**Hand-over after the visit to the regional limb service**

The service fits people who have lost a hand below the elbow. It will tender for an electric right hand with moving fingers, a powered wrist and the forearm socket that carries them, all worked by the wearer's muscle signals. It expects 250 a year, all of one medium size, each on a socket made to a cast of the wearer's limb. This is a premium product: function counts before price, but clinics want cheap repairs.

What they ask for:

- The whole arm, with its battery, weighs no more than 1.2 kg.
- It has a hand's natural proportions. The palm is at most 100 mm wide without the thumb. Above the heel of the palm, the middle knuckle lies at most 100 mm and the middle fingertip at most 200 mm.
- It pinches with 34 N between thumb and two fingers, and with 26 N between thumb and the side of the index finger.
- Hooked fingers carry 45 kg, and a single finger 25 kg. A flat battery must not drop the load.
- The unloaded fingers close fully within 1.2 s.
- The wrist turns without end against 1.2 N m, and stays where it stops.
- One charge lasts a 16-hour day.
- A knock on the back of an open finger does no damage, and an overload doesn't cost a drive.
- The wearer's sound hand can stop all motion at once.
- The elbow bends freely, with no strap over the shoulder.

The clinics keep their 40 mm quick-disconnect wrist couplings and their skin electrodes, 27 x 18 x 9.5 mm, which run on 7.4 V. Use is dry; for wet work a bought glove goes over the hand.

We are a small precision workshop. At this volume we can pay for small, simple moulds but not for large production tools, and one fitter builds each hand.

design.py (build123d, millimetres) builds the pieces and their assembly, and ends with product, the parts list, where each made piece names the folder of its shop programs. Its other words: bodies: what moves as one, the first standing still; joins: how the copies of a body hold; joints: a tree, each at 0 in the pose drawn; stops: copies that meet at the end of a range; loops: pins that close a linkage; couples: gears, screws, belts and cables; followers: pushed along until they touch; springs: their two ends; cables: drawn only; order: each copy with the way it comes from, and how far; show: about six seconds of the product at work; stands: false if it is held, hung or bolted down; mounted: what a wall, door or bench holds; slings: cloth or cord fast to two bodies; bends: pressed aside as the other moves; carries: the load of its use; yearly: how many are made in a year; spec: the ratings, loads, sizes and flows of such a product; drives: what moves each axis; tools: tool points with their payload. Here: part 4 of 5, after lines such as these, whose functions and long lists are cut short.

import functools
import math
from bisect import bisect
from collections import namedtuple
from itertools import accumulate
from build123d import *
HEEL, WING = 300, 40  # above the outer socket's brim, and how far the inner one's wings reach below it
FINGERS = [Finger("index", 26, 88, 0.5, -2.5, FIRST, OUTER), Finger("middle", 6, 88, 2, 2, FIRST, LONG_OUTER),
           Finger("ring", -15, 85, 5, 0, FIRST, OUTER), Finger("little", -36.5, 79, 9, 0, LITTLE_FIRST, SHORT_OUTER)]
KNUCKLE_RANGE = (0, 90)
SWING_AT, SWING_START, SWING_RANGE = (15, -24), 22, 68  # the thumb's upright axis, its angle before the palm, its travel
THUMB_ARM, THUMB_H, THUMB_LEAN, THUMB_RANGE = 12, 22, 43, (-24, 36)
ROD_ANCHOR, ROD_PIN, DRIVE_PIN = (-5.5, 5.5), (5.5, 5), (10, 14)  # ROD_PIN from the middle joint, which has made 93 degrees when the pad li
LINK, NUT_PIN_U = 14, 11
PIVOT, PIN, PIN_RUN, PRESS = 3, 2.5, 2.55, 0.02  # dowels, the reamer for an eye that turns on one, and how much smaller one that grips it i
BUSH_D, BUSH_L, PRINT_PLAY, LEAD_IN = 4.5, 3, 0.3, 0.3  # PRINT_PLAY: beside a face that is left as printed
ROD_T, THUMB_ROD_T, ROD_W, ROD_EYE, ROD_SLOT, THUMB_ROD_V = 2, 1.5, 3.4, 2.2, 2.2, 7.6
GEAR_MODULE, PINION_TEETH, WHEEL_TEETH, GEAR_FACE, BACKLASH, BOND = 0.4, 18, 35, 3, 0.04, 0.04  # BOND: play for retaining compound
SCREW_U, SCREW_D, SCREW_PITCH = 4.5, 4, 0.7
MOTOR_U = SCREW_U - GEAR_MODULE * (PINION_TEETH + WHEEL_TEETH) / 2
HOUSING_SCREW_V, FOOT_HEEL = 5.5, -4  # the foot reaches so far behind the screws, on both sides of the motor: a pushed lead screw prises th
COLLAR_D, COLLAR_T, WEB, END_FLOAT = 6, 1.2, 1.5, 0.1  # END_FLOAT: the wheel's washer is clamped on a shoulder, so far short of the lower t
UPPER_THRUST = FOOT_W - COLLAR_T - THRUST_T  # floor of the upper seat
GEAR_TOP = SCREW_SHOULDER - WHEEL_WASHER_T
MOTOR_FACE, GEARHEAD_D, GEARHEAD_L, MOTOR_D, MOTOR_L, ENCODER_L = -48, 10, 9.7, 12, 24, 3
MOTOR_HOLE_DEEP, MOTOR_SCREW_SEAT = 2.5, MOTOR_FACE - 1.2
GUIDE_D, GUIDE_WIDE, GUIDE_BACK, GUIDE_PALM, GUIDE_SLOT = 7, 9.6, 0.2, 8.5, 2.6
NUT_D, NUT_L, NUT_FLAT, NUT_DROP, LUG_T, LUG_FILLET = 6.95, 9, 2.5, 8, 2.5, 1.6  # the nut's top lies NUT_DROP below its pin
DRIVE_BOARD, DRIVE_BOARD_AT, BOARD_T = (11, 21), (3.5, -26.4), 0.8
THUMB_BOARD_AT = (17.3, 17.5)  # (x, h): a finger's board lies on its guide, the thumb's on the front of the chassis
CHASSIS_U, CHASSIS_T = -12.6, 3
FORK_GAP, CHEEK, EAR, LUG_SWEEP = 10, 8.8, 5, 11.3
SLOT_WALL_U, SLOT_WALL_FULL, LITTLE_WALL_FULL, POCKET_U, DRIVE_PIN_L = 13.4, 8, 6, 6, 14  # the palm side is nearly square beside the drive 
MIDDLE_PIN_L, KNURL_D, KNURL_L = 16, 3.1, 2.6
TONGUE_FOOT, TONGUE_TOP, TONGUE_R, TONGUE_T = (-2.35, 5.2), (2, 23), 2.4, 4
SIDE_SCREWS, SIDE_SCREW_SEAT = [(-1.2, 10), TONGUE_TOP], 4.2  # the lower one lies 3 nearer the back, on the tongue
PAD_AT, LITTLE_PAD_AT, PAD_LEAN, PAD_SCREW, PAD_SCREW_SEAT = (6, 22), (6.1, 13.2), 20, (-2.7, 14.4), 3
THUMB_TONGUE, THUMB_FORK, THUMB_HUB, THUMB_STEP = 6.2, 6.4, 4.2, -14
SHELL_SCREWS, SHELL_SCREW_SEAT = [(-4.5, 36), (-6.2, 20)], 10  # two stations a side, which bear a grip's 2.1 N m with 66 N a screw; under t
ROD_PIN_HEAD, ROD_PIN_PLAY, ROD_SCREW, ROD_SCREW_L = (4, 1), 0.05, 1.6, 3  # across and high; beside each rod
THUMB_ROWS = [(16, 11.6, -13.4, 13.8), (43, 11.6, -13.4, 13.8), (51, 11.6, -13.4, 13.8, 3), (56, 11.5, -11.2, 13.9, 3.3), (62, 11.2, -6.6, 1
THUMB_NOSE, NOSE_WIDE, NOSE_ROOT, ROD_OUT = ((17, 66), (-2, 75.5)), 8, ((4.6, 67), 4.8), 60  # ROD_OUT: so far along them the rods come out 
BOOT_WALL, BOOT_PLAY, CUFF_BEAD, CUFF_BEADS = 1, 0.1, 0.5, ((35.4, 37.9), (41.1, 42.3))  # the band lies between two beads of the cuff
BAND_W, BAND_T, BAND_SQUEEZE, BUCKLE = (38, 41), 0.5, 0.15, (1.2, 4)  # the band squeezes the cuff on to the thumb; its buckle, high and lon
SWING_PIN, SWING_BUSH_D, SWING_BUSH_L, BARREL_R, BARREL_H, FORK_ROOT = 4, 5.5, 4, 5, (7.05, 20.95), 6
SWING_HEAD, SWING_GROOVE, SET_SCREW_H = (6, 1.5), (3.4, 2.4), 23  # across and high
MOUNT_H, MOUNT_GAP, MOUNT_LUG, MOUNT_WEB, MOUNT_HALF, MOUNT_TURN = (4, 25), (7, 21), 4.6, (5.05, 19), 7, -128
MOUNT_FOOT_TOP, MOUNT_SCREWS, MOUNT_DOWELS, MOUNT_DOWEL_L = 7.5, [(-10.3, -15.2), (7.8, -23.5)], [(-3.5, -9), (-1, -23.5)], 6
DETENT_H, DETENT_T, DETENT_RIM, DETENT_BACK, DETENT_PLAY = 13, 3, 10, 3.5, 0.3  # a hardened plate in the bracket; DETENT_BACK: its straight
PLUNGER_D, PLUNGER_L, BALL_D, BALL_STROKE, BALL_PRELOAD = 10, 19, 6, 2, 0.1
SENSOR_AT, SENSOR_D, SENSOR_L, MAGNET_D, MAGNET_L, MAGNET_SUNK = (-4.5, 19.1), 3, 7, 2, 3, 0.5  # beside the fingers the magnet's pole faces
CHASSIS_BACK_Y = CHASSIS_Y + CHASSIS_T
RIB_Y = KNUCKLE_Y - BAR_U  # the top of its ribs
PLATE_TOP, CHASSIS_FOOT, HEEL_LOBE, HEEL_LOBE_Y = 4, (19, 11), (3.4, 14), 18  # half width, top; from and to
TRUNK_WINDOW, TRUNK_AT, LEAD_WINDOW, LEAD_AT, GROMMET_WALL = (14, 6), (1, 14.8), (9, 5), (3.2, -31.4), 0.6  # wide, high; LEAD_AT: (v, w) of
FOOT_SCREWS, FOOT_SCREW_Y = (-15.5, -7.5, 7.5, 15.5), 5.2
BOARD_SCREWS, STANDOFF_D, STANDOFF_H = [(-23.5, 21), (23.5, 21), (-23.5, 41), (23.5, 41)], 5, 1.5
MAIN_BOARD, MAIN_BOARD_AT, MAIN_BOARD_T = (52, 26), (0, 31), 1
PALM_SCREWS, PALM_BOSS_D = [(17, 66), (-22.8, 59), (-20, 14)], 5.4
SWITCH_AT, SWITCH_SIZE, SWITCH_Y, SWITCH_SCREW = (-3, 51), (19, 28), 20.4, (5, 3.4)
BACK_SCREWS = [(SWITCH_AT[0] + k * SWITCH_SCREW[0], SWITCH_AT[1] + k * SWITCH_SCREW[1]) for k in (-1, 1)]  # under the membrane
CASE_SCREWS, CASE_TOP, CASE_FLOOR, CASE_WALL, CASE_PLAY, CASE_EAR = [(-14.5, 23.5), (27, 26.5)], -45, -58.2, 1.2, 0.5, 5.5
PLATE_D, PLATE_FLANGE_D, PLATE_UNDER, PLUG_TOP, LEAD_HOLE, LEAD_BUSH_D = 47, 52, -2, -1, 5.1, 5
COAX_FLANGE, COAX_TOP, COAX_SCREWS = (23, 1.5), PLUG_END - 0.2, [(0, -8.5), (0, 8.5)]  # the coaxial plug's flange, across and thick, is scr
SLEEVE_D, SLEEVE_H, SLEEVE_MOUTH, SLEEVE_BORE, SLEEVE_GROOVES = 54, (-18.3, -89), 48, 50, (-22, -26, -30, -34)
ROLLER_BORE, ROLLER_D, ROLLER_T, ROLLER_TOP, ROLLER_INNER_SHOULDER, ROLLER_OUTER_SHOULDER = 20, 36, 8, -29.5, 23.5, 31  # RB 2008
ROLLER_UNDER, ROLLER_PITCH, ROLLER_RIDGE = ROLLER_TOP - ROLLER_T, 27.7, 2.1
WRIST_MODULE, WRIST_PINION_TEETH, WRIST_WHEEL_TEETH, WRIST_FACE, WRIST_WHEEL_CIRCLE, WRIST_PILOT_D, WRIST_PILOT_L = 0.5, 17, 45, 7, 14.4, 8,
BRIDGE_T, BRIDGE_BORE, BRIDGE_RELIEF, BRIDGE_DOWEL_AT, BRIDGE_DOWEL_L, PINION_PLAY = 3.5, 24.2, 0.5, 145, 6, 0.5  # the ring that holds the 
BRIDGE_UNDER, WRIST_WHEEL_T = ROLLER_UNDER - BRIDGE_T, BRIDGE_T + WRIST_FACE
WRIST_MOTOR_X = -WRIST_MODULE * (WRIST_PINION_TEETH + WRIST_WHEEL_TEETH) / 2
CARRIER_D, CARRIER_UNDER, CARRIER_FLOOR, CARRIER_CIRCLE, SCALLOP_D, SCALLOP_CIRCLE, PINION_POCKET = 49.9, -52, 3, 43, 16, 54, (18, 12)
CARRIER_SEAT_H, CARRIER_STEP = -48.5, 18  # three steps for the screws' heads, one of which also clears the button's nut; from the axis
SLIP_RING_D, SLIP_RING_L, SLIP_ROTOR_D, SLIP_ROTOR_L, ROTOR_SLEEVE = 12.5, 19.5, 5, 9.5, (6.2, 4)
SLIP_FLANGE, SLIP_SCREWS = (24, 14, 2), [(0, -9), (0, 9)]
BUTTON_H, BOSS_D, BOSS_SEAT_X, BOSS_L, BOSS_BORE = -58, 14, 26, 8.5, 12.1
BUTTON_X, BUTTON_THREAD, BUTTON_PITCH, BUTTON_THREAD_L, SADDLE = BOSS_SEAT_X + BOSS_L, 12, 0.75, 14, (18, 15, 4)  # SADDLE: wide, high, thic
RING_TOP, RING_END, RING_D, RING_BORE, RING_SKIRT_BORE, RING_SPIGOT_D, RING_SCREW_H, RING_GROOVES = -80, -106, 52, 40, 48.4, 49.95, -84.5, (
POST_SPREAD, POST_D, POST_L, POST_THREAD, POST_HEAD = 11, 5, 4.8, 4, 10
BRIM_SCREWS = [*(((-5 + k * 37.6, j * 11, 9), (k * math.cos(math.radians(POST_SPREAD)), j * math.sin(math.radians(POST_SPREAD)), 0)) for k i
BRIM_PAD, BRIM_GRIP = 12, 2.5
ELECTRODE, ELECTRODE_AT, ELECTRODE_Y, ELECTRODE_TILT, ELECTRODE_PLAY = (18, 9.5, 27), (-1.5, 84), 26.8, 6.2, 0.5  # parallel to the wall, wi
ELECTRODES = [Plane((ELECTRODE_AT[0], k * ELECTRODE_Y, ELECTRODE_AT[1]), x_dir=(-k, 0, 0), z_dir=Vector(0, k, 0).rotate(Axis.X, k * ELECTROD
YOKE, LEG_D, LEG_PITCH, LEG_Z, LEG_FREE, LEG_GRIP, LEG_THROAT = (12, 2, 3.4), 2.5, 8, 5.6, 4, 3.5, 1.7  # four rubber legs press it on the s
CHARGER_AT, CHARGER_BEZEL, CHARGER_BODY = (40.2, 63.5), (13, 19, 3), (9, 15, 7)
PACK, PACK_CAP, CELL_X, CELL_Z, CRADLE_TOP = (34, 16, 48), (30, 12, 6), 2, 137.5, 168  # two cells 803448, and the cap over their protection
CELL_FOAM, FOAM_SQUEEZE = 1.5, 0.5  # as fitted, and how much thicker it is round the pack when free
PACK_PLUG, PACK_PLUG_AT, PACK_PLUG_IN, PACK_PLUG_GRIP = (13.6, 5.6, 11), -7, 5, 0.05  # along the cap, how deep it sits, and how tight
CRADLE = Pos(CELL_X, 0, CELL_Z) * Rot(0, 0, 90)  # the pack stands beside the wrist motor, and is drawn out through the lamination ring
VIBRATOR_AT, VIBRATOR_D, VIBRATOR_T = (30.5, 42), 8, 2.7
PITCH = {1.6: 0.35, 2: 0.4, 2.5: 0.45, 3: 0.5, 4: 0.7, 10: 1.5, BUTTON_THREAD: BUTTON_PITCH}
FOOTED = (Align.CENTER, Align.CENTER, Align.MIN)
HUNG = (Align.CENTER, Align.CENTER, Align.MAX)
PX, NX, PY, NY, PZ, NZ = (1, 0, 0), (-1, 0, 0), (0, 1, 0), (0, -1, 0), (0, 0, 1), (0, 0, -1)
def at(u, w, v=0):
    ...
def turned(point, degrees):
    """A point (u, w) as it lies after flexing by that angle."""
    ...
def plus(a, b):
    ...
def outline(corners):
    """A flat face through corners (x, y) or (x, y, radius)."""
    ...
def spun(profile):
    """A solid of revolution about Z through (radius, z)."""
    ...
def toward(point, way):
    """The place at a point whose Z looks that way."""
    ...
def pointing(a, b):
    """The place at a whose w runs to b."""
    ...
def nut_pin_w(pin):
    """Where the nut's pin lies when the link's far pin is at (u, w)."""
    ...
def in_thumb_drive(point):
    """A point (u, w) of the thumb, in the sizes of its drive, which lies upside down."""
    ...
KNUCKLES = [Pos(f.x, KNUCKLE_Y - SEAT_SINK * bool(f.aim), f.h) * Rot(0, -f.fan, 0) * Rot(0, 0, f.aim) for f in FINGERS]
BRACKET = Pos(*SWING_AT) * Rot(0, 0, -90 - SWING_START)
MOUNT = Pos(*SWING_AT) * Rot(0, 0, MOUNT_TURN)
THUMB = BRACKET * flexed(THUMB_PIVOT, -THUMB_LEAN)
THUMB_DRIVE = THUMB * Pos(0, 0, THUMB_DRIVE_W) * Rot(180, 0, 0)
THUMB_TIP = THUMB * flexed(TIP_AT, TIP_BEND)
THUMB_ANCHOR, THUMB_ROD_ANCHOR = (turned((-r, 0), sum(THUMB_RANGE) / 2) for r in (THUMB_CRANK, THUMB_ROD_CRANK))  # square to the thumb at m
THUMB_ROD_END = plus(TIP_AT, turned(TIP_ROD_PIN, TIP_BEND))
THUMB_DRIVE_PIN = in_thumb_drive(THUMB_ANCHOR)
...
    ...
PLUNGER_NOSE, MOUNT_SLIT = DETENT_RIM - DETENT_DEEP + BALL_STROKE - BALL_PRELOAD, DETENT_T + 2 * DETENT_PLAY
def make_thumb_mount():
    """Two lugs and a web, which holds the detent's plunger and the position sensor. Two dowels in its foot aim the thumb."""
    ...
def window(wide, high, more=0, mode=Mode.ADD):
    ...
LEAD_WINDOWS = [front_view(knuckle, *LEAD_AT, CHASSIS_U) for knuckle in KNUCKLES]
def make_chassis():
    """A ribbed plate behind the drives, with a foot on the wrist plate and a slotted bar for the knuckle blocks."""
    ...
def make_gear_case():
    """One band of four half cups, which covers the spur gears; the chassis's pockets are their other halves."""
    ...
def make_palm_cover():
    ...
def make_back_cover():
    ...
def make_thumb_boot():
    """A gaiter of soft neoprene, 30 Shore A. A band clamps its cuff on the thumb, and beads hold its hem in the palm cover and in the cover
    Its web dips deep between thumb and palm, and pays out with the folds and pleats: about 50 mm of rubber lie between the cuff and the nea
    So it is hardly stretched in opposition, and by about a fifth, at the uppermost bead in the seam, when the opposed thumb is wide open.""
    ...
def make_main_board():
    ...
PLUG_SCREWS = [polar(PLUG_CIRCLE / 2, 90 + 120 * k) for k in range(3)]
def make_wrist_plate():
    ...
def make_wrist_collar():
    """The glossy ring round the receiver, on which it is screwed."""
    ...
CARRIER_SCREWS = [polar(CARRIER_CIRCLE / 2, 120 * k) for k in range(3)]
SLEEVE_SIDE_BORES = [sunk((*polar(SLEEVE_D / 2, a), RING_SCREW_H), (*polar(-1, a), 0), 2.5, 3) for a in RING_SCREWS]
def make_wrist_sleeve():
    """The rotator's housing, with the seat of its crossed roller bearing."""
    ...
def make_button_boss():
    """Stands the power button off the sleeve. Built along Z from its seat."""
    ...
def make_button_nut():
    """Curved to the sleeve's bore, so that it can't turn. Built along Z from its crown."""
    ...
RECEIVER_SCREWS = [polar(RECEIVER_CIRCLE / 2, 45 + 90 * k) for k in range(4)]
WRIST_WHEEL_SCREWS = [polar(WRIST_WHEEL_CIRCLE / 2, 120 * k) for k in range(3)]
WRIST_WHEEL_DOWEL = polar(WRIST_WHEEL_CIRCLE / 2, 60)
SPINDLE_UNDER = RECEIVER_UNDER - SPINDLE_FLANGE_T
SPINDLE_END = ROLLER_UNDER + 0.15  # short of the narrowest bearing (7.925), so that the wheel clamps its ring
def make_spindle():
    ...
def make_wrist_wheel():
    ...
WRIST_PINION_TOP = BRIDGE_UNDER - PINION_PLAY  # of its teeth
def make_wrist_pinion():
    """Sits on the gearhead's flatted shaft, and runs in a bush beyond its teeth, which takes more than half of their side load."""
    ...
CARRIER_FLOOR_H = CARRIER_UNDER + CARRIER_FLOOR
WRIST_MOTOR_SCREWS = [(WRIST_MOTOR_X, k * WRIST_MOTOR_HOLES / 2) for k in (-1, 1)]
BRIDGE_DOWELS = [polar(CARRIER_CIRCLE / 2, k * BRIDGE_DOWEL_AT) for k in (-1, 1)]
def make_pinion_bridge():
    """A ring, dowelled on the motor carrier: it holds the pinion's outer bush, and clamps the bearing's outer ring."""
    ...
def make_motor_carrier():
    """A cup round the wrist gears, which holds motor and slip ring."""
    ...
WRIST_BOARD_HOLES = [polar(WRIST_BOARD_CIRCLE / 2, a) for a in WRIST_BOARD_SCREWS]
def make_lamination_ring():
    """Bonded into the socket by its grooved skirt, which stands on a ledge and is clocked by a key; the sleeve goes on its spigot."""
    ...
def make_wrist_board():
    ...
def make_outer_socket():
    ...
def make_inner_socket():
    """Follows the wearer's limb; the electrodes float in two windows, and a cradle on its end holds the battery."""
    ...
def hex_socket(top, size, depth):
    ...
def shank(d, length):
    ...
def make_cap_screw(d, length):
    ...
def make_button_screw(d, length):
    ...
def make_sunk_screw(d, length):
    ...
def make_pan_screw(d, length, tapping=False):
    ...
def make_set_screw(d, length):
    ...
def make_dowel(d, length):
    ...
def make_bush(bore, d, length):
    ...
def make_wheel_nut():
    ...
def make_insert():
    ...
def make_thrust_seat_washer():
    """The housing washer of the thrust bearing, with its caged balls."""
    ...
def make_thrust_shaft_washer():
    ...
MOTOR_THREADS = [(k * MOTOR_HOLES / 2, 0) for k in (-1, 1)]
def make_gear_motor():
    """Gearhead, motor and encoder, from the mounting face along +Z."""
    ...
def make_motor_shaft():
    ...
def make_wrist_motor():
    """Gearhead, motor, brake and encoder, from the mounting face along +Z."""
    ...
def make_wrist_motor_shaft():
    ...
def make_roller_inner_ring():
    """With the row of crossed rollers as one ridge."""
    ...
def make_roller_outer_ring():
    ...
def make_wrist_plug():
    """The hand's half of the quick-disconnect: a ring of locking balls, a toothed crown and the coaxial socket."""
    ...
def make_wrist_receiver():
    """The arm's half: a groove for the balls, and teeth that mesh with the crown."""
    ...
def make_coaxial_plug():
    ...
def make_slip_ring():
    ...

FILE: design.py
def make_slip_ring_rotor():
    with BuildPart() as rotor:
        add(spun([(0, -10), (SLIP_ROTOR_D / 2, -10), (SLIP_ROTOR_D / 2, SLIP_ROTOR_L), (0, SLIP_ROTOR_L)]))
    return rotor.part


def make_rotor_sleeve():
    """Squeezed between rotor and spindle: it turns the rotor, takes up their offset, and pulls out again."""
    with BuildPart() as sleeve:
        Cylinder(ROTOR_SLEEVE[0] / 2, ROTOR_SLEEVE[1], align=HUNG)
        Cylinder(SLIP_ROTOR_D / 2, ROTOR_SLEEVE[1], align=HUNG, mode=Mode.SUBTRACT)
    return sleeve.part


BUTTON_FACE, BUTTON_CAP, BUTTON_TRAVEL, BUTTON_DEPTH = 1.5, 9, 1.5, 18


def make_button_body():
    with BuildPart() as switch:
        add(spun([(0, -BUTTON_DEPTH), (5, -BUTTON_DEPTH), (5, -BUTTON_THREAD_L), (BUTTON_THREAD / 2, -BUTTON_THREAD_L), (BUTTON_THREAD / 2, 0), (BOSS_D / 2, 0), (BOSS_D / 2, BUTTON_FACE - 0.8), (BOSS_D / 2 - 0.8, BUTTON_FACE),
                  (BUTTON_CAP / 2 + 0.1, BUTTON_FACE), (BUTTON_CAP / 2 + 0.1, -2.6), (0, -2.6)]))
        with Locations((-2.5, 0, -BUTTON_DEPTH), (2.5, 0, -BUTTON_DEPTH)):
            Box(0.5, 2.2, 5, align=HUNG)
    return switch.part


def make_button_cap():
    with BuildPart() as cap:
        with Locations((0, 0, BUTTON_FACE - 2.5)):
            Cylinder(BUTTON_CAP / 2, 2.8, align=FOOTED)
        fillet(cap.edges().sort_by(Axis.Z)[-1], 0.25)
    return cap.part


def make_plunger_body():
    r, room = PLUNGER_D / 2, BALL_D / 2 + 0.05
    with BuildPart() as plunger:
        add(spun([(0, -PLUNGER_L), (r - 0.9, -PLUNGER_L), (r, 0.9 - PLUNGER_L), (r, -0.9), (r - 0.9, 0), (room - 0.1, 0), (room - 0.1, -0.2), (room, -0.2), (room, -BALL_D - BALL_STROKE), (0, -BALL_D - BALL_STROKE)]))
        with Locations((0, 0, -PLUNGER_L)):
            Box(2 * PLUNGER_D, 1.6, 2, align=FOOTED, mode=Mode.SUBTRACT)
    return plunger.part


def make_plunger_ball():
    with BuildPart() as ball:
        with Locations((0, 0, BALL_STROKE - BALL_D / 2)):
            Sphere(BALL_D / 2)
    return ball.part


def make_position_sensor():
    with BuildPart() as sensor:
        Cylinder(SENSOR_D / 2, SENSOR_L, align=HUNG)
    return sensor.part


@functools.cache
def make_grommet(wide, high):
    """Lines a window of the chassis, from its back."""
    with BuildPart() as grommet:
        for more, depth, mode in ((0, -CHASSIS_T, Mode.ADD), (0.8, GROMMET_WALL, Mode.ADD), (-GROMMET_WALL, -CHASSIS_T, Mode.SUBTRACT), (-GROMMET_WALL, GROMMET_WALL, Mode.SUBTRACT)):
            with BuildSketch():
                window(wide, high, more)
            extrude(amount=depth, mode=mode)
    return grommet.part


def make_boot_band():
    """As it lies when it is drawn tight and locked in its buckle."""
    seat = BOOT_WALL - BAND_SQUEEZE
    with BuildPart() as band:
        add(thumb_band(BAND_W, seat + BAND_T))
        with Locations(at(0, BAND_W[0], -THUMB_ROWS[0][1] - seat - BAND_T / 2)):
            Box(*BUCKLE, BAND_W[1] - BAND_W[0], align=(Align.MAX, Align.CENTER, Align.MIN))
        add(thumb_band((BAND_W[0] - 1, BAND_W[1] + 1), seat), mode=Mode.SUBTRACT)
    return band.part


def make_cable_bush():
    with BuildPart() as bush:
        Cylinder(LEAD_BUSH_D / 2, PLATE_TOP - PLUG_TOP, align=FOOTED)
        Cylinder(LEAD_BUSH_D / 2 - 0.5, PLATE_TOP - PLUG_TOP, align=FOOTED, mode=Mode.SUBTRACT)
    return bush.part


def make_vibrator():
    with BuildPart() as vibrator:
        Cylinder(VIBRATOR_D / 2, VIBRATOR_T, align=FOOTED)
        fillet(vibrator.edges().sort_by(Axis.Z)[-1], 0.4)
    return vibrator.part


def make_programme_switch():
    """An oval membrane: a domed key in a ribbed frame. Built along Z."""
    a, b = SWITCH_SIZE[0] / 2, SWITCH_SIZE[1] / 2
    with BuildPart() as switch:
        with BuildSketch():
            Ellipse(a, b)
        extrude(amount=1.3)
        with BuildSketch(Plane.XY.offset(1.3)):
            Ellipse(a - 1, b - 1)
            Ellipse(a - 2.4, b / 2 + 1.2, mode=Mode.SUBTRACT)
            for angle in (0, 55, 90, 125):
                Rectangle(1, 3 * b, rotation=angle, mode=Mode.SUBTRACT)
        extrude(amount=-0.4, mode=Mode.SUBTRACT)
        with BuildSketch(Plane.XY.offset(1.3)):
            Ellipse(a - 3.2, b / 2 + 0.4)
        with BuildSketch(Plane.XY.offset(2)):
            Ellipse(a - 5, b / 2 - 1.6)
        loft()
    return switch.part


def make_electrode():
    """Built along Z from its skin side, with three contact bars."""
    with BuildPart() as electrode:
        with BuildSketch():
            RectangleRounded(ELECTRODE[0], ELECTRODE[2], 3)
        extrude(amount=ELECTRODE[1])
        with GridLocations(0, 9, 1, 3):
            Box(12, 4, 0.5, align=HUNG)
    return electrode.part


def make_electrode_suspension():
    """A rubber yoke with two legs, on one end of an electrode."""
    with BuildPart() as suspension:
        with Locations((0, ELECTRODE[2] / 2, LEG_Z)):
            Box(*YOKE, align=(Align.CENTER, Align.MIN, Align.CENTER))
        with BuildSketch(Plane.XZ.offset(-ELECTRODE[2] / 2)), Locations(*[(k * LEG_PITCH / 2, LEG_Z) for k in (-1, 1)]):
            Circle(LEG_D / 2)
        extrude(amount=-YOKE[1] - LEG_FREE - LEG_GRIP)
    return suspension.part


def make_charge_module():
    """Charge socket and slide switch in one bezel. Built along Z from its seat."""
    with BuildPart() as module:
        with BuildSketch():
            RectangleRounded(*CHARGER_BEZEL[:2], 3)
        extrude(amount=CHARGER_BEZEL[2])
        chamfer(module.faces().sort_by(Axis.Z)[-1].edges(), 1)
        Box(*CHARGER_BODY, align=HUNG)
        with Locations((0, -4, CHARGER_BEZEL[2])):
            Cylinder(1.95, 8, align=HUNG, mode=Mode.SUBTRACT)
            Cylinder(0.65, 8, align=HUNG)
        with Locations((0, 4, CHARGER_BEZEL[2])):
            Box(3, 6, 1.2, align=HUNG, mode=Mode.SUBTRACT)
        with Locations((0, 5.4, CHARGER_BEZEL[2])):
            Box(2.4, 2.4, 1.2, align=HUNG)
    return module.part


def make_cell_pouch():
    """Foam in the cradle, which grips the pack."""
    with BuildPart() as pouch:
        with Locations((0, 0, -CELL_FOAM)):
            Box(PACK[0] + 2 * CELL_FOAM, PACK[1] + 2 * CELL_FOAM, CRADLE_TOP - CELL_Z + CELL_FOAM, align=FOOTED)
        Box(PACK[0] - 2 * FOAM_SQUEEZE, PACK[1] - 2 * FOAM_SQUEEZE, PACK[2], align=FOOTED, mode=Mode.SUBTRACT)
    return pouch.part


PACK_TOP = PACK[2] + PACK_CAP[2]


def pack_plug_section(grip=0):
    """Two cut corners key it."""
    x, y = PACK_PLUG[0] / 2, (PACK_PLUG[1] + grip) / 2
    return outline([(x, y, 0.5), (-x + 1.6, y), (-x, y - 1.6), (-x, 1.6 - y), (-x + 1.6, -y), (x, -y, 0.5)])


def make_battery():
    """A sealed pack, with its socket in the cap."""
    with BuildPart() as pack:
        with BuildSketch():
            RectangleRounded(*PACK[:2], 2.4)
        extrude(amount=PACK[2])
        chamfer(pack.faces().sort_by(Axis.Z)[0].edges(), 1)
        with BuildSketch(Plane.XY.offset(PACK[2])):
            RectangleRounded(*PACK_CAP[:2], 2)
        extrude(amount=PACK_CAP[2])
        with BuildSketch(Plane.XY.offset(PACK_TOP)), Locations((PACK_PLUG_AT, 0)):
            add(pack_plug_section())
        extrude(amount=-PACK_PLUG_IN, mode=Mode.SUBTRACT)
    return pack.part


def make_battery_plug():
    """On the charge module's leads. It passes the module's opening in the socket's wall."""
    with BuildPart() as plug:
        with BuildSketch():
            add(pack_plug_section(PACK_PLUG_GRIP))
        extrude(amount=PACK_PLUG[2])
        chamfer(plug.faces().sort_by(Axis.Z)[0].edges(), LEAD_IN)
    return plug.part


def make_brim_post():
    with BuildPart() as post:
        add(spun([(0, 1), (POST_HEAD / 2 - 1, 1), (POST_HEAD / 2, 0.4), (POST_HEAD / 2, 0), (POST_D / 2, 0), (POST_D / 2, -POST_L), (POST_THREAD / 2, -POST_L), (POST_THREAD / 2, 0), (0, 0)]))
    return post.part


def make_brim_screw():
    with BuildPart() as screw:
        add(spun([*shank(POST_THREAD, 4), (POST_THREAD / 2, 0), (POST_HEAD / 2, 0), (POST_HEAD / 2, 0.4), (POST_HEAD / 2 - 1, 1.2), (0, 1.2)]))
        hex_socket(1.2, 2.5, 1.6)
    return screw.part


# ================================================================ where the pieces stand
def crosswise(point, v):
    """The place at (u, w) and v whose Z runs across the digit."""
    return Pos(at(*point, v)) * Rot(0, 90, 0)


def facing(point, way):
    """The place at a point whose Z looks that way, with its Y up."""
    return Plane(Vector(point), x_dir=Vector(PZ).cross(Vector(way)), z_dir=Vector(way)).location


def mouths(table, kind=None):
    """Places of screws at the mouths of holes."""
    return [toward(bore.at, -Vector(bore.way)) for bore in table if kind in (None, bore.kind)]


def bush_pair(place, point, wide):
    return [place * crosswise(point, v) for v in (-wide / 2, wide / 2 - BUSH_L)]


ARM, OVER = Pos(0, 0, WING), Rot(180, 0, 0)
HAND = ARM * Pos(0, 0, HEEL)
ROOTS = [HAND * knuckle for knuckle in KNUCKLES]
MIDDLES = [root * Pos(0, 0, f.first) for root, f in zip(ROOTS, FINGERS)]
ON_MOUNT, ON_BRACKET, ON_THUMB, ON_TIP = HAND * MOUNT, HAND * BRACKET, HAND * THUMB, HAND * THUMB_TIP
DRIVES = [*ROOTS, HAND * THUMB_DRIVE]
DRIVE_PINS = [DRIVE_PIN] * 4 + [THUMB_DRIVE_PIN]
NUT_PINS = [(NUT_PIN_U, nut_pin_w(pin)) for pin in DRIVE_PINS]
LINKS = [drive * pointing(near, far) for drive, near, far in zip(DRIVES, NUT_PINS, DRIVE_PINS)]
MOTORS = [drive * Pos(at(MOTOR_U, MOTOR_FACE)) for drive in DRIVES]
SCREWS = [drive * Pos(at(SCREW_U, 0)) for drive in DRIVES]
THRUSTS = [screw * seat for screw in SCREWS for seat in (Pos(0, 0, UPPER_THRUST), Pos(0, 0, UPPER_THRUST - WEB) * OVER)]
IN_MESH = Rot(0, 0, -90)  # a tooth of the pinion faces a gap of the wheel
RODS = [root * pointing(ROD_ANCHOR, plus((0, f.first), ROD_PIN)) for root, f in zip(ROOTS, FINGERS)]
PADS = [middle * pad_place(f.outer) for middle, f in zip(MIDDLES, FINGERS)]
PLUNGER = ON_MOUNT * toward((0, -PLUNGER_NOSE, DETENT_H), PY)
BALL_OUT = BALL_STROKE - BALL_PRELOAD
WRIST_MOTOR = HAND * Pos(WRIST_MOTOR_X, 0, CARRIER_UNDER) * OVER
BATTERY_SOCKET = ARM * CRADLE * Pos(PACK_PLUG_AT, 0, PACK_TOP - PACK_PLUG_IN)
BUTTON = HAND * facing((BUTTON_X, 0, BUTTON_H), PX)
BOARD_Y = CHASSIS_BACK_Y + STANDOFF_H
ON_MAIN_BOARD, ON_WRIST_BOARD = HAND * facing((MAIN_BOARD_AT[0], BOARD_Y, MAIN_BOARD_AT[1]), PY), HAND * Pos(0, 0, RING_TOP)
DRIVE_BOARDS = [*(root * facing(at(*DRIVE_BOARD_AT, GUIDE_WIDE / 2), PX) for root in ROOTS), HAND * facing((THUMB_BOARD_AT[0], RIB_Y, THUMB_BOARD_AT[1]), NY) * Rot(0, 0, 180)]

if __name__ == "__main__":
    housing, block, motor, shaft, pinion, wheel = make_drive_housing(), make_knuckle_block(), make_gear_motor(), make_motor_shaft(), make_pinion(), make_wheel()
    screw, nut, link, wheel_nut, drive_board = make_lead_screw(), make_drive_nut(), make_clevis_link(), make_wheel_nut(), make_drive_board()
    seat_washer, shaft_washer, bush = make_thrust_seat_washer(), make_thrust_shaft_washer(), make_bush(PIVOT, BUSH_D, BUSH_L)
    first, outer, lug, finger_pad, finger_rod, spring = make_first_segment(), make_outer_segment(), make_joint_lug(), make_finger_pad(), make_rod(), make_return_spring()
    pivot_pin, thumb_rod, insert, electrode, suspension, post, brim_screw = make_pivot_pin(), make_thumb_rod(), make_insert(), make_electrode(), make_electrode_suspension(), make_brim_post(), make_brim_screw()
    middle_pin, screw_bush, wheel_washer, thumb_rod_pin = make_middle_pin(), make_screw_bush(), make_wheel_washer(), make_thumb_rod_pin()
    assembly = Compound(children=[
        ARM * make_outer_socket(),  # Outer socket-1
        ARM * make_inner_socket(),  # Inner socket-1
        *[ARM * toward(Vector(point) - Vector(out) * BRIM_GRIP, -Vector(out)) * post for point, out in BRIM_SCREWS],  # Brim post
        *[ARM * toward(Vector(point) + Vector(out) * BRIM_GRIP, out) * brim_screw for point, out in BRIM_SCREWS],  # Brim screw
        *[ARM * place * electrode for place in ELECTRODES],  # Electrode
        *[ARM * place * Rot(0, 0, turn) * suspension for place in ELECTRODES for turn in (0, 180)],  # Electrode suspension
        ARM * CRADLE * make_cell_pouch(),  # Cell foam-1
        ARM * CRADLE * make_battery(),  # Battery-1
        BATTERY_SOCKET * make_battery_plug(),  # Battery plug-1
        ARM * facing((CHARGER_AT[0], 0, CHARGER_AT[1]), PX) * make_charge_module(),  # Charge module-1
        HAND * make_lamination_ring(),  # Lamination ring-1
        ON_WRIST_BOARD * make_wrist_board(),  # Wrist board-1
        *[HAND * Pos(x, y, RING_TOP + MAIN_BOARD_T) * make_pan_screw(2, 5) for x, y in WRIST_BOARD_HOLES],  # Wrist board screw
        HAND * make_wrist_sleeve(),  # Wrist sleeve-1
        *[HAND * place * make_sunk_screw(2.5, 6) for place in mouths(SLEEVE_SIDE_BORES)],  # Sleeve screw
        HAND * facing((BOSS_SEAT_X, 0, BUTTON_H), PX) * make_button_boss(),  # Button boss-1
        HAND * facing((SLEEVE_BORE / 2, 0, BUTTON_H), PX) * make_button_nut(),  # Button nut-1
        BUTTON * make_button_body(),  # Stop button-1
        BUTTON * make_button_cap(),  # Stop button cap-1
        HAND * Pos(0, 0, ROLLER_UNDER) * make_roller_outer_ring(),  # Wrist bearing outer ring-1
        HAND * Pos(0, 0, ROLLER_UNDER) * make_roller_inner_ring(),  # Wrist bearing inner ring-1
        HAND * make_motor_carrier(),  # Motor carrier-1
        HAND * make_pinion_bridge(),  # Pinion bridge-1
        HAND * Pos(WRIST_MOTOR_X, 0, BRIDGE_UNDER) * bush,  # Pinion bush-1
        *[HAND * Pos(x, y, BRIDGE_UNDER - BRIDGE_DOWEL_L / 2) * make_dowel(PIN, BRIDGE_DOWEL_L) for x, y in BRIDGE_DOWELS],  # Bridge dowel
        *[HAND * Pos(x, y, CARRIER_SEAT_H) * OVER * make_button_screw(3, 16) for x, y in CARRIER_SCREWS],  # Carrier screw
        WRIST_MOTOR * make_wrist_motor(),  # Wrist motor-1
        WRIST_MOTOR * make_wrist_motor_shaft(),  # Wrist motor shaft-1
        *[HAND * Pos(x, y, CARRIER_FLOOR_H) * make_sunk_screw(2, 6) for x, y in WRIST_MOTOR_SCREWS],  # Wrist motor screw
        HAND * Pos(WRIST_MOTOR_X, 0, WRIST_PINION_TOP) * make_wrist_pinion(),  # Wrist pinion-1
        HAND * Pos(0, 0, ROLLER_UNDER) * make_wrist_wheel(),  # Wrist wheel-1
        *[HAND * Pos(x, y, ROLLER_UNDER - WRIST_WHEEL_T) * OVER * make_sunk_screw(2.5, 16) for x, y in WRIST_WHEEL_SCREWS],  # Wrist wheel screw
        HAND * Pos(*WRIST_WHEEL_DOWEL, SPINDLE_END - 4) * make_dowel(PIN, 8),  # Wrist wheel dowel-1
        HAND * Pos(0, 0, CARRIER_FLOOR_H) * make_slip_ring(),  # Slip ring-1
        HAND * Pos(0, 0, CARRIER_FLOOR_H) * make_slip_ring_rotor(),  # Slip ring rotor-1
        HAND * Pos(0, 0, CARRIER_FLOOR_H + SLIP_ROTOR_L) * make_rotor_sleeve(),  # Rotor sleeve-1
        *[HAND * Pos(x, y, CARRIER_UNDER - SLIP_FLANGE[2]) * OVER * make_pan_screw(2, 5) for x, y in SLIP_SCREWS],  # Slip ring screw

        HAND * make_spindle(),  # Spindle-1
        HAND * make_wrist_receiver(),  # Wrist receiver-1
        *[HAND * Pos(x, y, SPINDLE_UNDER) * OVER * make_sunk_screw(2.5, 6) for x, y in RECEIVER_SCREWS],  # Receiver screw
        HAND * make_coaxial_plug(),  # Coaxial plug-1
        *[HAND * Pos(x, y, COAX_TOP) * make_sunk_screw(2, 8) for x, y in COAX_SCREWS],  # Coaxial plug screw
        HAND * make_wrist_collar(),  # Wrist collar-1
        HAND * make_wrist_plug(),  # Wrist plug-1
        HAND * make_wrist_plate(),  # Wrist plate-1
        *[HAND * Pos(x, y, PLATE_TOP) * make_sunk_screw(2.5, 10) for x, y in PLUG_SCREWS],  # Plug screw
        HAND * make_chassis(),  # Chassis-1
        *[HAND * Pos(x, FOOT_SCREW_Y, PLUG_TOP) * OVER * make_sunk_screw(3, 12) for x in FOOT_SCREWS],  # Chassis screw
        HAND * Pos(0, 0, PLUG_TOP) * make_cable_bush(),  # Cable bush-1
        HAND * facing((TRUNK_AT[0], CHASSIS_BACK_Y, TRUNK_AT[1]), PY) * make_grommet(*TRUNK_WINDOW),  # Long grommet-1
        *[HAND * facing((x, CHASSIS_BACK_Y, h), PY) * make_grommet(*LEAD_WINDOW) for x, h in LEAD_WINDOWS],  # Grommet
        HAND * make_gear_case(),  # Gear case-1
        HAND * make_palm_cover(),  # Palm cover-1
        HAND * make_back_cover(),  # Back cover-1
        *[HAND * facing((x, RIB_Y, h), PY) * insert for x, h in PALM_SCREWS + CASE_SCREWS],  # Insert
        *[HAND * facing((x, CHASSIS_BACK_Y, h), PY) * make_sunk_screw(2, 14) for x, h in PALM_SCREWS + CASE_SCREWS],  # Cover screw
        *[HAND * facing((x, SWITCH_Y, h), PY) * make_sunk_screw(2, 10) for x, h in BACK_SCREWS],  # Back cover screw
        HAND * facing((SWITCH_AT[0], SWITCH_Y, SWITCH_AT[1]), PY) * make_programme_switch(),  # Programme switch-1
        HAND * facing((VIBRATOR_AT[0], CHASSIS_BACK_Y, VIBRATOR_AT[1]), PY) * make_vibrator(),  # Vibrator-1
        ON_MAIN_BOARD * make_main_board(),  # Main board-1
        *[HAND * facing((x, BOARD_Y + MAIN_BOARD_T, h), PY) * make_pan_screw(2, 5) for x, h in BOARD_SCREWS],  # Main board screw
        *[drive * housing for drive in DRIVES],  # Drive housing
        *[place * motor for place in MOTORS[:4]],  # Gear motor
        MOTORS[4] * motor,  # Thumb gear motor-1
        *[place * IN_MESH * shaft for place in MOTORS[:4]],  # Motor shaft
        MOTORS[4] * IN_MESH * shaft,  # Thumb motor shaft-1
        *[place * Pos(0, 0, GEAR_TOP - MOTOR_FACE) * IN_MESH * pinion for place in MOTORS],  # Pinion
        *[place * Pos(x, y, MOTOR_SCREW_SEAT - MOTOR_FACE) * OVER * make_cap_screw(1.6, 3) for place in MOTORS for x, y in MOTOR_THREADS],  # Motor screw
        *[place * Pos(0, 0, UPPER_THRUST - (WEB + SCREW_BUSH_L) / 2) * screw_bush for place in SCREWS],  # Screw bush
        *[place * seat_washer for place in THRUSTS],  # Thrust bearing
        *[place * shaft_washer for place in THRUSTS],  # Thrust shaft washer
        *[place * IN_MESH * screw for place in SCREWS[:4]],  # Lead screw
        SCREWS[4] * IN_MESH * make_thumb_lead_screw(),  # Thumb lead screw-1
        *[place * Pos(0, 0, GEAR_TOP) * wheel_washer for place in SCREWS],  # Wheel washer
        *[place * Pos(0, 0, GEAR_TOP) * IN_MESH * wheel for place in SCREWS],  # Gear wheel
        *[place * Pos(0, 0, GEAR_TOP - GEAR_FACE) * OVER * wheel_nut for place in SCREWS],  # Wheel nut
        *[place * Pos(0, 0, pin[1] - NUT_DROP) * nut for place, pin in zip(SCREWS, NUT_PINS)],  # Drive nut
        *[drive * Pos(k * HOUSING_SCREW_V, 0, HOUSING_SCREW_SEAT) * OVER * make_cap_screw(2, 10) for drive in DRIVES for k in (-1, 1)],  # Housing screw
        *[place * drive_board for place in DRIVE_BOARDS],  # Drive board
        *[place * link for place in LINKS[:4]],  # Clevis link
        LINKS[4] * make_thumb_link(),  # Thumb link-1
        *[drive * crosswise(pin, -3) * make_dowel(PIN, 6) for drive, pin in zip(DRIVES, NUT_PINS)],  # Nut pin
        *[root * block for root in ROOTS],  # Knuckle block
        *[root * place * make_sunk_screw(2.5, 8) for root in ROOTS for place in mouths(TAIL_BORES)],  # Tail screw
        *[place * bush for place in [p for joint in ROOTS + MIDDLES for p in bush_pair(joint, (0, 0), GUIDE_WIDE)] + bush_pair(ON_THUMB, (0, 0), THUMB_TONGUE) + bush_pair(ON_TIP, (0, 0), NOSE_WIDE)],  # Bush
        *[root * first for root in ROOTS[:3]],  # First segment
        ROOTS[3] * make_little_first_segment(),  # Little first segment-1
        *[root * SPRING_PLACE * spring for root in ROOTS[:3]],  # Return spring
        ROOTS[3] * SPRING_PLACE * make_little_return_spring(),  # Little return spring-1
        *[root * crosswise(DRIVE_PIN, -DRIVE_PIN_L / 2) * make_dowel(PIN, DRIVE_PIN_L) for root in ROOTS],  # Drive pin
        *[place * crosswise((0, 0), 0) * pivot_pin for place in [*ROOTS, ON_TIP]],  # Pivot pin
        *[place * crosswise((0, 0), -CHEEK) * OVER * make_sunk_screw(2, 6) for place in [*ROOTS, ON_TIP]],  # Pivot screw
        *[place * finger_rod for place in RODS[:3]],  # Rod
        RODS[3] * make_little_rod(),  # Little rod-1
        *[place * crosswise(pin, -4) * make_dowel(PIN, 8) for places, pin in ((ROOTS, ROD_ANCHOR), (MIDDLES, ROD_PIN)) for place in places],  # Rod pin
        *[middle * crosswise((0, 0), -MIDDLE_PIN_L / 2) * middle_pin for middle in MIDDLES],  # Middle pin
        *[middle * lug for middle in MIDDLES],  # Joint lug
        *[middle * outer for middle in MIDDLES[::2]],  # Outer segment
        MIDDLES[1] * make_long_outer_segment(),  # Long outer segment-1
        MIDDLES[3] * make_short_outer_segment(),  # Short outer segment-1
        *[middle * crosswise(point, SIDE_SCREW_SEAT) * make_pan_screw(1.6, 6) for middle in MIDDLES for point in SIDE_SCREWS],  # Side screw
        *[place * finger_pad for place in PADS[:3]],  # Finger pad
        PADS[3] * make_little_pad(),  # Little pad-1
        *[place * crosswise(PAD_SCREW, PAD_SCREW_SEAT) * make_pan_screw(1.7, 8, tapping=True) for place in PADS],  # Pad screw
        ON_MOUNT * make_thumb_mount(),  # Thumb mount-1
        *[ON_MOUNT * Pos(x, y, MOUNT_FOOT_TOP) * make_cap_screw(3, 8) for x, y in MOUNT_SCREWS],  # Mount screw
        *[ON_MOUNT * Pos(x, y, PLATE_TOP - MOUNT_DOWEL_L / 2) * make_dowel(PIN, MOUNT_DOWEL_L) for x, y in MOUNT_DOWELS],  # Mount dowel
        ON_MOUNT * Pos(0, 0, MOUNT_H[0]) * make_swing_pin(),  # Swing pin-1
        ON_MOUNT * toward((SWING_GROOVE[0] / 2 + 3, 0, SET_SCREW_H), PX) * make_set_screw(2, 3),  # Swing pin screw-1
        PLUNGER * make_plunger_body(),  # Ball plunger-1
        PLUNGER * Pos(0, 0, BALL_OUT - BALL_STROKE) * make_plunger_ball(),  # Plunger ball-1
        ON_MOUNT * toward((SENSOR_AT[0], -MOUNT_WEB[0] - 0.2, SENSOR_AT[1]), PY) * make_position_sensor(),  # Thumb position sensor-1
        ON_BRACKET * make_thumb_bracket(),  # Thumb bracket-1
        ON_BRACKET * Pos(0, 0, DETENT_H - DETENT_T / 2) * make_detent_plate(),  # Detent plate-1
        *[ON_BRACKET * Pos(0, 0, h) * make_bush(SWING_PIN, SWING_BUSH_D, SWING_BUSH_L) for h in (BARREL_H[0], BARREL_H[1] - SWING_BUSH_L)],  # Swing bush
        ON_BRACKET * toward(MAGNET_BORE.at, MAGNET_BORE.way) * Pos(0, 0, MAGNET_SUNK) * make_dowel(MAGNET_D, MAGNET_L),  # Magnet-1
        ON_THUMB * crosswise((0, 0), -7) * make_dowel(PIVOT, 14),  # Thumb base pin-1
        ON_THUMB * crosswise(THUMB_ANCHOR, -7) * make_dowel(PIN, 14),  # Thumb anchor pin-1
        DRIVES[4] * make_thumb_frame(),  # Thumb frame-1
        ON_THUMB * make_thumb_segment(),  # Thumb segment-1
        *[ON_THUMB * toward(at(*point, k * SHELL_SCREW_SEAT), (k, 0, 0)) * make_sunk_screw(2, 6) for k in (-1, 1) for point in SHELL_SCREWS],  # Thumb screw
        *[ON_THUMB * pointing(THUMB_ROD_ANCHOR, THUMB_ROD_END) * Pos(k * (THUMB_ROD_V + THUMB_ROD_T / 2), 0, 0) * Rot(0, 0, 180) * thumb_rod for k in (-1, 1)],  # Thumb rod
        *[ON_THUMB * crosswise(point, 0) * OVER * thumb_rod_pin for point in (THUMB_ROD_ANCHOR, THUMB_ROD_END)],  # Thumb rod pin
        *[ON_THUMB * crosswise(point, ROD_PIN_HALF) * make_pan_screw(ROD_SCREW, ROD_SCREW_L) for point in (THUMB_ROD_ANCHOR, THUMB_ROD_END)],  # Thumb rod screw
        ON_TIP * make_thumb_tip(),  # Thumb tip-1
        ON_TIP * THUMB_PAD_PLACE * make_thumb_pad(),  # Thumb pad-1
        HAND * make_thumb_boot(),  # Thumb boot-1
        ON_THUMB * make_boot_band(),  # Boot band-1
    ])


# ================================================================ the product
def share(name, k, each=1):
    """The copies of a piece that belong to the k-th digit."""
    return [f"{name}-{k * each + i + 1}" for i in range(each)]


def every(name, count):
    return share(name, 0, count)


def spot(place, point=(0, 0, 0)):
    return [round(c, 4) for c in (place * Pos(Vector(point))).position]


def heading(place, way):
    return [round(c, 6) for c in (place * Pos(Vector(way))).position - place.position]


def made(folder, material, finish, **more):
    return {"folder": folder, "material": material, "finish": finish, **more}


def bought(name, material, finish, grams, **more):
    return {"bought": name, "material": material, "finish": finish, "grams": grams, **more}


def thread(male, d, start, end, pitch=None):
    return {"male": male, "d": d, "pitch": pitch or PITCH[d], "from": list(start), "to": list(end)}


def hinge(name, on, moves, place, point=(0, 0, 0), axis=PX, **more):
    return {"name": name, "type": "hinge", "on": on, "moves": moves, "at": spot(place, point), "axis": heading(place, axis), **more}


def slide(name, on, moves, place, point, axis, travel, **more):
    return {**hinge(name, on, moves, place, point, axis, range=list(travel), **more), "type": "slide"}


def loop(a, b, place, point):
    return {"between": [a, b], "at": spot(place, at(*point)), "axis": heading(place, PX)}


def put(copies, way=None, travel=0, place=Pos()):
    copies = [copies] if isinstance(copies, str) else copies
    return {"put": copies, "from": heading(place, way), "travel": travel} if way else {"put": copies}


def put_by(copies, place, *moves):
    return {"put": [copies], "path": [heading(place, move) for move in moves]}


def group(name, *steps):
    return {"group": name, "steps": list(steps)}


DIGITS = [f.name for f in FINGERS] + ["thumb"]
CARRIERS = ["palm"] * 4 + ["thumb"]  # the body on which each drive stands
FIRSTS = [*every("First segment", 3), "Little first segment-1"]
OUTERS = ["Outer segment-1", "Long outer segment-1", "Outer segment-2", "Short outer segment-1"]
PAD_COPIES = [*every("Finger pad", 3), "Little pad-1"]
ROD_COPIES = [*every("Rod", 3), "Little rod-1"]
SPRINGS = [*every("Return spring", 3), "Little return spring-1"]
MOTOR_COPIES, SHAFT_COPIES = [*every("Gear motor", 4), "Thumb gear motor-1"], [*every("Motor shaft", 4), "Thumb motor shaft-1"]
LEAD_SCREWS = [*every("Lead screw", 4), "Thumb lead screw-1"]
LINK_COPIES = [*every("Clevis link", 4), "Thumb link-1"]
LINK_PINS = [*every("Drive pin", 4), "Thumb anchor pin-1"]
GUIDES = [*every("Knuckle block", 4), "Thumb frame-1"]
GROMMETS = ["Long grommet-1", *every("Grommet", 4)]
NUT_TRAVEL = [(nut_pin_w(turned(DRIVE_PIN, KNUCKLE_RANGE[1])) - NUT_PINS[0][1] - 0.3, 0.3)] * 4
NUT_TRAVEL.append([nut_pin_w(in_thumb_drive(turned(THUMB_ANCHOR, -angle))) - NUT_PINS[4][1] + more for angle, more in zip(THUMB_RANGE, (-0.3, 0.3))])


def drive_copies(k):
    return [*(c for name in ("Drive housing", "Screw bush") for c in share(name, k)), MOTOR_COPIES[k], GUIDES[k], *(c for name in ("Motor screw", "Thrust bearing", "Housing screw") for c in share(name, k, 2))]


bodies = {
    "socket": ["Outer socket-1"],
    "stop button": ["Stop button cap-1"],
    "wrist pinion": ["Wrist motor shaft-1", "Wrist pinion-1"],
    "palm": ["Chassis-1", "Spindle-1", "Wrist bearing inner ring-1", "Wrist wheel-1", *every("Wrist wheel screw", 3), "Wrist wheel dowel-1", "Slip ring rotor-1", "Rotor sleeve-1", "Wrist receiver-1",
             *every("Receiver screw", 4), "Coaxial plug-1", *every("Coaxial plug screw", 2), "Wrist collar-1", "Wrist plug-1", "Wrist plate-1", *every("Plug screw", 3), *every("Chassis screw", 4), "Gear case-1", "Palm cover-1",
             "Back cover-1", *every("Insert", 5), *every("Cover screw", 5), *every("Back cover screw", 2), "Programme switch-1", "Vibrator-1", "Main board-1", *every("Main board screw", 4),
             *(c for k in range(4) for c in drive_copies(k)), *every("Drive board", 5), *every("Tail screw", 8), *every("Bush", 8), *every("Rod pin", 4), "Thumb mount-1", *every("Mount screw", 2), *every("Mount dowel", 2), "Swing pin-1", "Swing pin screw-1",
             "Ball plunger-1", "Thumb position sensor-1", "Thumb boot-1", "Cable bush-1", *GROMMETS],
    "detent ball": ["Plunger ball-1"],
    "thumb bracket": ["Thumb bracket-1", "Detent plate-1", *every("Swing bush", 2), "Magnet-1", "Thumb base pin-1"],
    "thumb": [*drive_copies(4), "Thumb segment-1", *every("Thumb screw", 4), *share("Bush", 4, 4), "Boot band-1"],
    "thumb rods": [*every("Thumb rod", 2), *every("Thumb rod pin", 2), *every("Thumb rod screw", 2)],
    "thumb tip": ["Thumb tip-1", "Thumb pad-1", "Pivot pin-5", "Pivot screw-5"],
}
joints = [
    slide("stop button", "socket", "stop button", BUTTON, (0, 0, BUTTON_FACE), NZ, (0, BUTTON_TRAVEL)),
    hinge("wrist", "socket", "palm", HAND, (0, 0, ROLLER_TOP - ROLLER_T / 2), PZ),
    hinge("wrist pinion", "socket", "wrist pinion", WRIST_MOTOR, axis=NZ),
    hinge("thumb swing", "palm", "thumb bracket", ON_BRACKET, (0, 0, DETENT_H), NZ, range=[0, SWING_RANGE], holds_by=["Plunger ball-1", "Detent plate-1"]),
    slide("detent ball", "palm", "detent ball", PLUNGER, (0, 0, 0), NZ, (BALL_OUT - BALL_STROKE, BALL_OUT)),
    hinge("thumb", "thumb bracket", "thumb", ON_THUMB, range=list(THUMB_RANGE), after={"thumb swing": SWING_RANGE}),  # beside the fingers it closes 22 degrees, on to the index
    hinge("thumb tip", "thumb", "thumb tip", ON_TIP),
    hinge("thumb rods", "thumb bracket", "thumb rods", ON_THUMB, at(*THUMB_ROD_ANCHOR)),
]
loops = [loop("thumb rods", "thumb tip", ON_THUMB, THUMB_ROD_END)]
couples = [{"follows": "wrist pinion", "drive": "wrist", "ratio": -WRIST_WHEEL_TEETH / WRIST_PINION_TEETH, "between": ["Wrist pinion-1", "Wrist wheel-1"]}]
joins = [
    ["Lamination ring-1", "Outer socket-1", "glue"], *([c, "Inner socket-1", "snap"] for c in every("Electrode suspension", 4)), ["Charge module-1", "Outer socket-1", "glue"],
    ["Cell foam-1", "Inner socket-1", "glue"], ["Battery-1", "Cell foam-1", "press"], ["Battery plug-1", "Battery-1", "press"],
    *(["Rotor sleeve-1", c, "press"] for c in ("Slip ring rotor-1", "Spindle-1")), ["Wrist pinion-1", "Wrist motor shaft-1", "glue"],
    ["Pinion bush-1", "Pinion bridge-1", "press"], *([c, "Motor carrier-1", "press"] for c in every("Bridge dowel", 2)),
    ["Wrist wheel dowel-1", "Spindle-1", "press"], *([c, "Wrist plate-1", "press"] for c in every("Mount dowel", 2)),
    ["Wrist plug-1", "Wrist receiver-1", "snap"],  # a ball lock with a toothed crown, which a turn of the hand lets go
    *([c, "Palm cover-1" if k < len(PALM_SCREWS) else "Gear case-1", "press"] for k, c in enumerate(every("Insert", 5))),  # set hot
    ["Programme switch-1", "Back cover-1", "glue"],  # self-adhesive: it is peeled to reach the cover's screws
    *([c, "Chassis-1", "glue"] for c in ("Vibrator-1", *GROMMETS)), ["Cable bush-1", "Wrist plate-1", "glue"],
    *(["Thumb boot-1", c, "snap"] for c in ("Palm cover-1", "Thumb segment-1")), ["Boot band-1", "Thumb boot-1", "clamp"], ["Thumb position sensor-1", "Thumb mount-1", "glue"],
    *([c, "Thumb bracket-1", "glue"] for c in ("Magnet-1", "Detent plate-1")),
    *([c, "Thumb bracket-1", "press"] for c in (*every("Swing bush", 2), "Thumb base pin-1")), *([c, "Thumb frame-1", "press"] for c in share("Bush", 8, 2)),
    *([c, "Thumb segment-1", "glue"] for c in share("Bush", 9, 2)), ["Thumb pad-1", "Thumb tip-1", "glue"],
]
locked = [["Ball plunger-1", "Thumb mount-1"], ["Stop button-1", "Button nut-1"], *([c, "Wrist motor-1"] for c in every("Wrist motor screw", 2)),
          *([c, "Spindle-1"] for c in every("Wrist wheel screw", 3) + every("Coaxial plug screw", 2)), *([c, "Wrist sleeve-1"] for c in every("Carrier screw", 3)),
          *([c, "Chassis-1"] for c in every("Chassis screw", 4)), *([c, "Wrist plate-1"] for c in every("Mount screw", 2)), ["Swing pin screw-1", "Thumb mount-1"],
          *([c, "Thumb frame-1"] for c in every("Thumb screw", 4)), *([*share("Thumb rod screw", k), *share("Thumb rod pin", k)] for k in range(2))]
for k, (digit, carrier, drive) in enumerate(zip(DIGITS, CARRIERS, DRIVES)):
    (pinion_copy,), (wheel_copy,), (nut_copy,) = (share(name, k) for name in ("Pinion", "Gear wheel", "Drive nut"))
    shaft_copy, link_copy = SHAFT_COPIES[k], LINK_COPIES[k]
    bodies |= {f"{digit} pinion": [shaft_copy, pinion_copy], f"{digit} screw": [LEAD_SCREWS[k], *share("Wheel washer", k), wheel_copy, *share("Wheel nut", k), *share("Thrust shaft washer", k, 2)],
               f"{digit} nut": [nut_copy], f"{digit} link": [link_copy, *share("Nut pin", k), LINK_PINS[k]]}
    joints += [hinge(f"{digit} pinion", carrier, f"{digit} pinion", MOTORS[k], axis=PZ), hinge(f"{digit} screw", carrier, f"{digit} screw", SCREWS[k], (0, 0, UPPER_THRUST), PZ),
               slide(f"{digit} nut", carrier, f"{digit} nut", SCREWS[k], (0, 0, NUT_PINS[k][1] - NUT_DROP), PZ, NUT_TRAVEL[k]),
               hinge(f"{digit} link", f"{digit} nut", f"{digit} link", drive, at(*NUT_PINS[k]))]
    # A finger's drive pin lies at the end of its slot, and leaves it only when a knock folds the finger against its spring
    loops.append(loop(f"{digit} link", digit if k < 4 else "thumb bracket", drive, DRIVE_PINS[k]))
    couples += [{"follows": f"{digit} screw", "drive": f"{digit} nut", "ratio": -360 / SCREW_PITCH, "between": [LEAD_SCREWS[k], nut_copy]},
                {"follows": f"{digit} pinion", "drive": f"{digit} screw", "ratio": -WHEEL_TEETH / PINION_TEETH, "between": [pinion_copy, wheel_copy]}]
    joins += [[pinion_copy, shaft_copy, "glue"], [*share("Nut pin", k), link_copy, "press"], [LINK_PINS[k], link_copy, "press"], [*share("Drive board", k), GUIDES[k] if k < 4 else "Chassis-1", "glue"],
              [*share("Screw bush", k), *share("Drive housing", k), "press"]]
    locked += [[*share("Wheel nut", k), LEAD_SCREWS[k]], [*share("Pivot screw", k), *share("Pivot pin", k)], *([c, MOTOR_COPIES[k]] for c in share("Motor screw", k, 2)),
               *([c, GUIDES[k]] for c in share("Housing screw", k, 2))]
for k, (f, root, middle) in enumerate(zip(FINGERS, ROOTS, MIDDLES)):
    (lug_copy,), (far_pin,) = share("Joint lug", k), share("Rod pin", 4 + k)
    bodies |= {f.name: [FIRSTS[k], SPRINGS[k], *share("Pivot pin", k), *share("Pivot screw", k), *share("Middle pin", k)], f"{f.name} rod": [ROD_COPIES[k]],
               f"{f.name} tip": [OUTERS[k], lug_copy, far_pin, *share("Bush", 4 + k, 2), *share("Side screw", k, 2), PAD_COPIES[k], *share("Pad screw", k)]}
    joints += [hinge(f.name, "palm", f.name, root, range=list(KNUCKLE_RANGE)), hinge(f"{f.name} middle joint", f.name, f"{f.name} tip", middle),
               hinge(f"{f.name} rod", "palm", f"{f.name} rod", root, at(*ROD_ANCHOR))]
    loops.append(loop(f"{f.name} rod", f"{f.name} tip", middle, ROD_PIN))
    joins += [*([c, GUIDES[k], "press"] for c in (*share("Bush", k, 2), *share("Rod pin", k))), *([c, lug_copy, "press"] for c in (*share("Bush", 4 + k, 2), far_pin)),
              [*share("Middle pin", k), FIRSTS[k], "press"]]
    locked += [*([c, lug_copy] for c in share("Side screw", k, 2)), *([c, "Chassis-1"] for c in share("Tail screw", k, 2))]
joins += [[*pair, "glue"] for pair in locked]  # medium thread locker, which a driver undoes


def drive_steps(k):
    drive, pair = DRIVES[k], lambda name: share(name, k, 2)
    return [put(share("Drive housing", k)), put(share("Screw bush", k), PZ, 10, drive), put([MOTOR_COPIES[k], SHAFT_COPIES[k]], PZ, 16, drive), put(pair("Motor screw"), NZ, 10, drive),
            put([pair("Thrust bearing")[0], pair("Thrust shaft washer")[0]], PZ, 45, drive), put(LEAD_SCREWS[k], PZ, 50, drive),
            put([pair("Thrust bearing")[1], pair("Thrust shaft washer")[1]], NZ, 14, drive), put(share("Drive nut", k), PZ, 25, drive), put(GUIDES[k], PZ, 60, drive),
            put(pair("Housing screw"), NZ, 22, drive), put(share("Wheel washer", k), NZ, 10, drive), put(share("Gear wheel", k), NZ, 10, drive), put(share("Wheel nut", k), NZ, 6, drive),
            put(share("Pinion", k), NZ, 10, drive)]


def bush_steps(k, place):
    return [put(c, way, 10, place) for c, way in zip(share("Bush", k, 2), (NX, PX))]


def finger_steps(k):
    root, name, one = ROOTS[k], FINGERS[k].name, lambda piece: share(piece, k)
    return [group(f"{name} first segment", put(FIRSTS[k]), put_by(SPRINGS[k], root * SPRING_PLACE, (0, 0, -14), (0, -20, 0))),
            group(f"{name} tip", put(one("Joint lug")), *bush_steps(4 + k, root), put(OUTERS[k], turned_way(TONGUE_FOOT, TONGUE_TOP), 30, root), put(share("Side screw", k, 2), PX, 14, root),
                  put(PAD_COPIES[k], NY, 12, PADS[k]), put(one("Pad screw"), PX, 16, root)),
            group(f"{name} finger", *drive_steps(k), put(one("Drive board"), PX, 8, root), *bush_steps(k, root), put(ROD_COPIES[k], PZ, 20, RODS[k]), put(one("Rod pin"), PX, 14, root),
                  put(f"@{name} first segment", PZ, 60, RODS[k]), put(one("Pivot pin"), PX, 22, root), put(one("Pivot screw"), NX, 10, root), put(f"@{name} tip", PZ, 20, root),
                  put(one("Middle pin"), PX, 20, root), put(share("Rod pin", 4 + k), PX, 16, root), put(one("Clevis link"), NY, 15, root), put(one("Nut pin"), PX, 14, root),
                  put(one("Drive pin"), PX, 16, root))]


def turned_way(a, b):
    return tuple((at(*b) - at(*a)).normalized())


order = [
    *(step for k in range(4) for step in finger_steps(k)),
    group("thumb bracket", put("Thumb bracket-1"), put("Swing bush-1", NZ, 8), put("Swing bush-2", PZ, 8), put("Magnet-1", -Vector(MAGNET_BORE.way), 6, ON_BRACKET), put("Detent plate-1", NY, 14, ON_BRACKET)),
    group("thumb tip", put("Thumb tip-1"), put("Thumb pad-1", NY, 12, ON_TIP * THUMB_PAD_PLACE)),
    group("thumb sleeve", put("Thumb segment-1"), *bush_steps(9, ON_THUMB)),
    group("thumb", *drive_steps(4), *bush_steps(8, ON_THUMB), put("Thumb link-1", NY, 15, DRIVES[4]), put("Nut pin-5", PX, 14, ON_THUMB), put("@thumb sleeve", PZ, 35, ON_THUMB),
          *(put(share("Thumb screw", k, 2), way, 10, ON_THUMB) for k, way in enumerate((NX, PX))), put("@thumb tip", PZ, 15, ON_TIP), put("Pivot pin-5", PX, 22, ON_THUMB), put("Pivot screw-5", NX, 10, ON_THUMB),
          put("@thumb bracket", NZ, 25, ON_THUMB), put("Thumb base pin-1", PX, 18, ON_THUMB), put("Thumb anchor pin-1", PX, 18, ON_THUMB),
          *(put(c, NZ, 90, ON_THUMB * pointing(THUMB_ROD_ANCHOR, THUMB_ROD_END)) for c in every("Thumb rod", 2)), put(every("Thumb rod pin", 2), NX, 22, ON_THUMB),
          put(every("Thumb rod screw", 2), PX, 6, ON_THUMB)),
    group("thumb mount", put("Thumb mount-1"), put(["Ball plunger-1", "Plunger ball-1"], NZ, 16, PLUNGER), put("Thumb position sensor-1", NZ, 16, PLUNGER)),
    group("gear case", put("Gear case-1"), put(["Insert-4", "Insert-5"], PY, 6)),
    group("palm cover", put("Palm cover-1"), put(every("Insert", 3), PY, 6)),
    group("hand", put("Wrist plate-1"), put(["Cable bush-1", *every("Mount dowel", 2)], PZ, 8), put("Chassis-1", PZ, 10), put(GROMMETS, PY, 6), put(every("Chassis screw", 4), NZ, 16),
          put("Wrist plug-1", NZ, 6), put(every("Plug screw", 3), PZ, 14), put("@thumb mount", PZ, 10), put(every("Mount screw", 2), PZ, 22),
          *(put_by(f"@{f.name} finger", root, (0, 0, 24), (0, -60, 0)) for f, root in zip(FINGERS, ROOTS)), *(put(share("Tail screw", k, 2), PY, 10, root) for k, root in enumerate(ROOTS)),
          put("@gear case", NY, 40), put(["Cover screw-4", "Cover screw-5"], PY, 18),
          put("Drive board-5", NY, 6), put("Vibrator-1", PY, 6), put("Main board-1", PY, 10), put(every("Main board screw", 4), PY, 10), put("@palm cover", NY, 60), put(every("Cover screw", 3), PY, 18),
          put("@thumb", PY, 40, ON_BRACKET), put_by("Swing pin-1", Pos(), (0, 0, SWING_PIN_L + 0.3), (0, -30, 0)), put("Swing pin screw-1", PX, 6, ON_MOUNT),
          put("Thumb boot-1", PZ, 130, ON_THUMB), {**put("Boot band-1"), "in_place": "tied"}, put("Back cover-1", PY, 30), put(every("Back cover screw", 2), PY, 14), put("Programme switch-1", PY, 6)),
    group("output", put("Spindle-1"), put("Wrist receiver-1", PZ, 8), put(every("Receiver screw", 4), NZ, 10), put("Wrist collar-1", PZ, 18), put("Wrist wheel dowel-1", NZ, 8)),
    group("bridge", put("Pinion bridge-1"), put("Pinion bush-1", NZ, 6)),
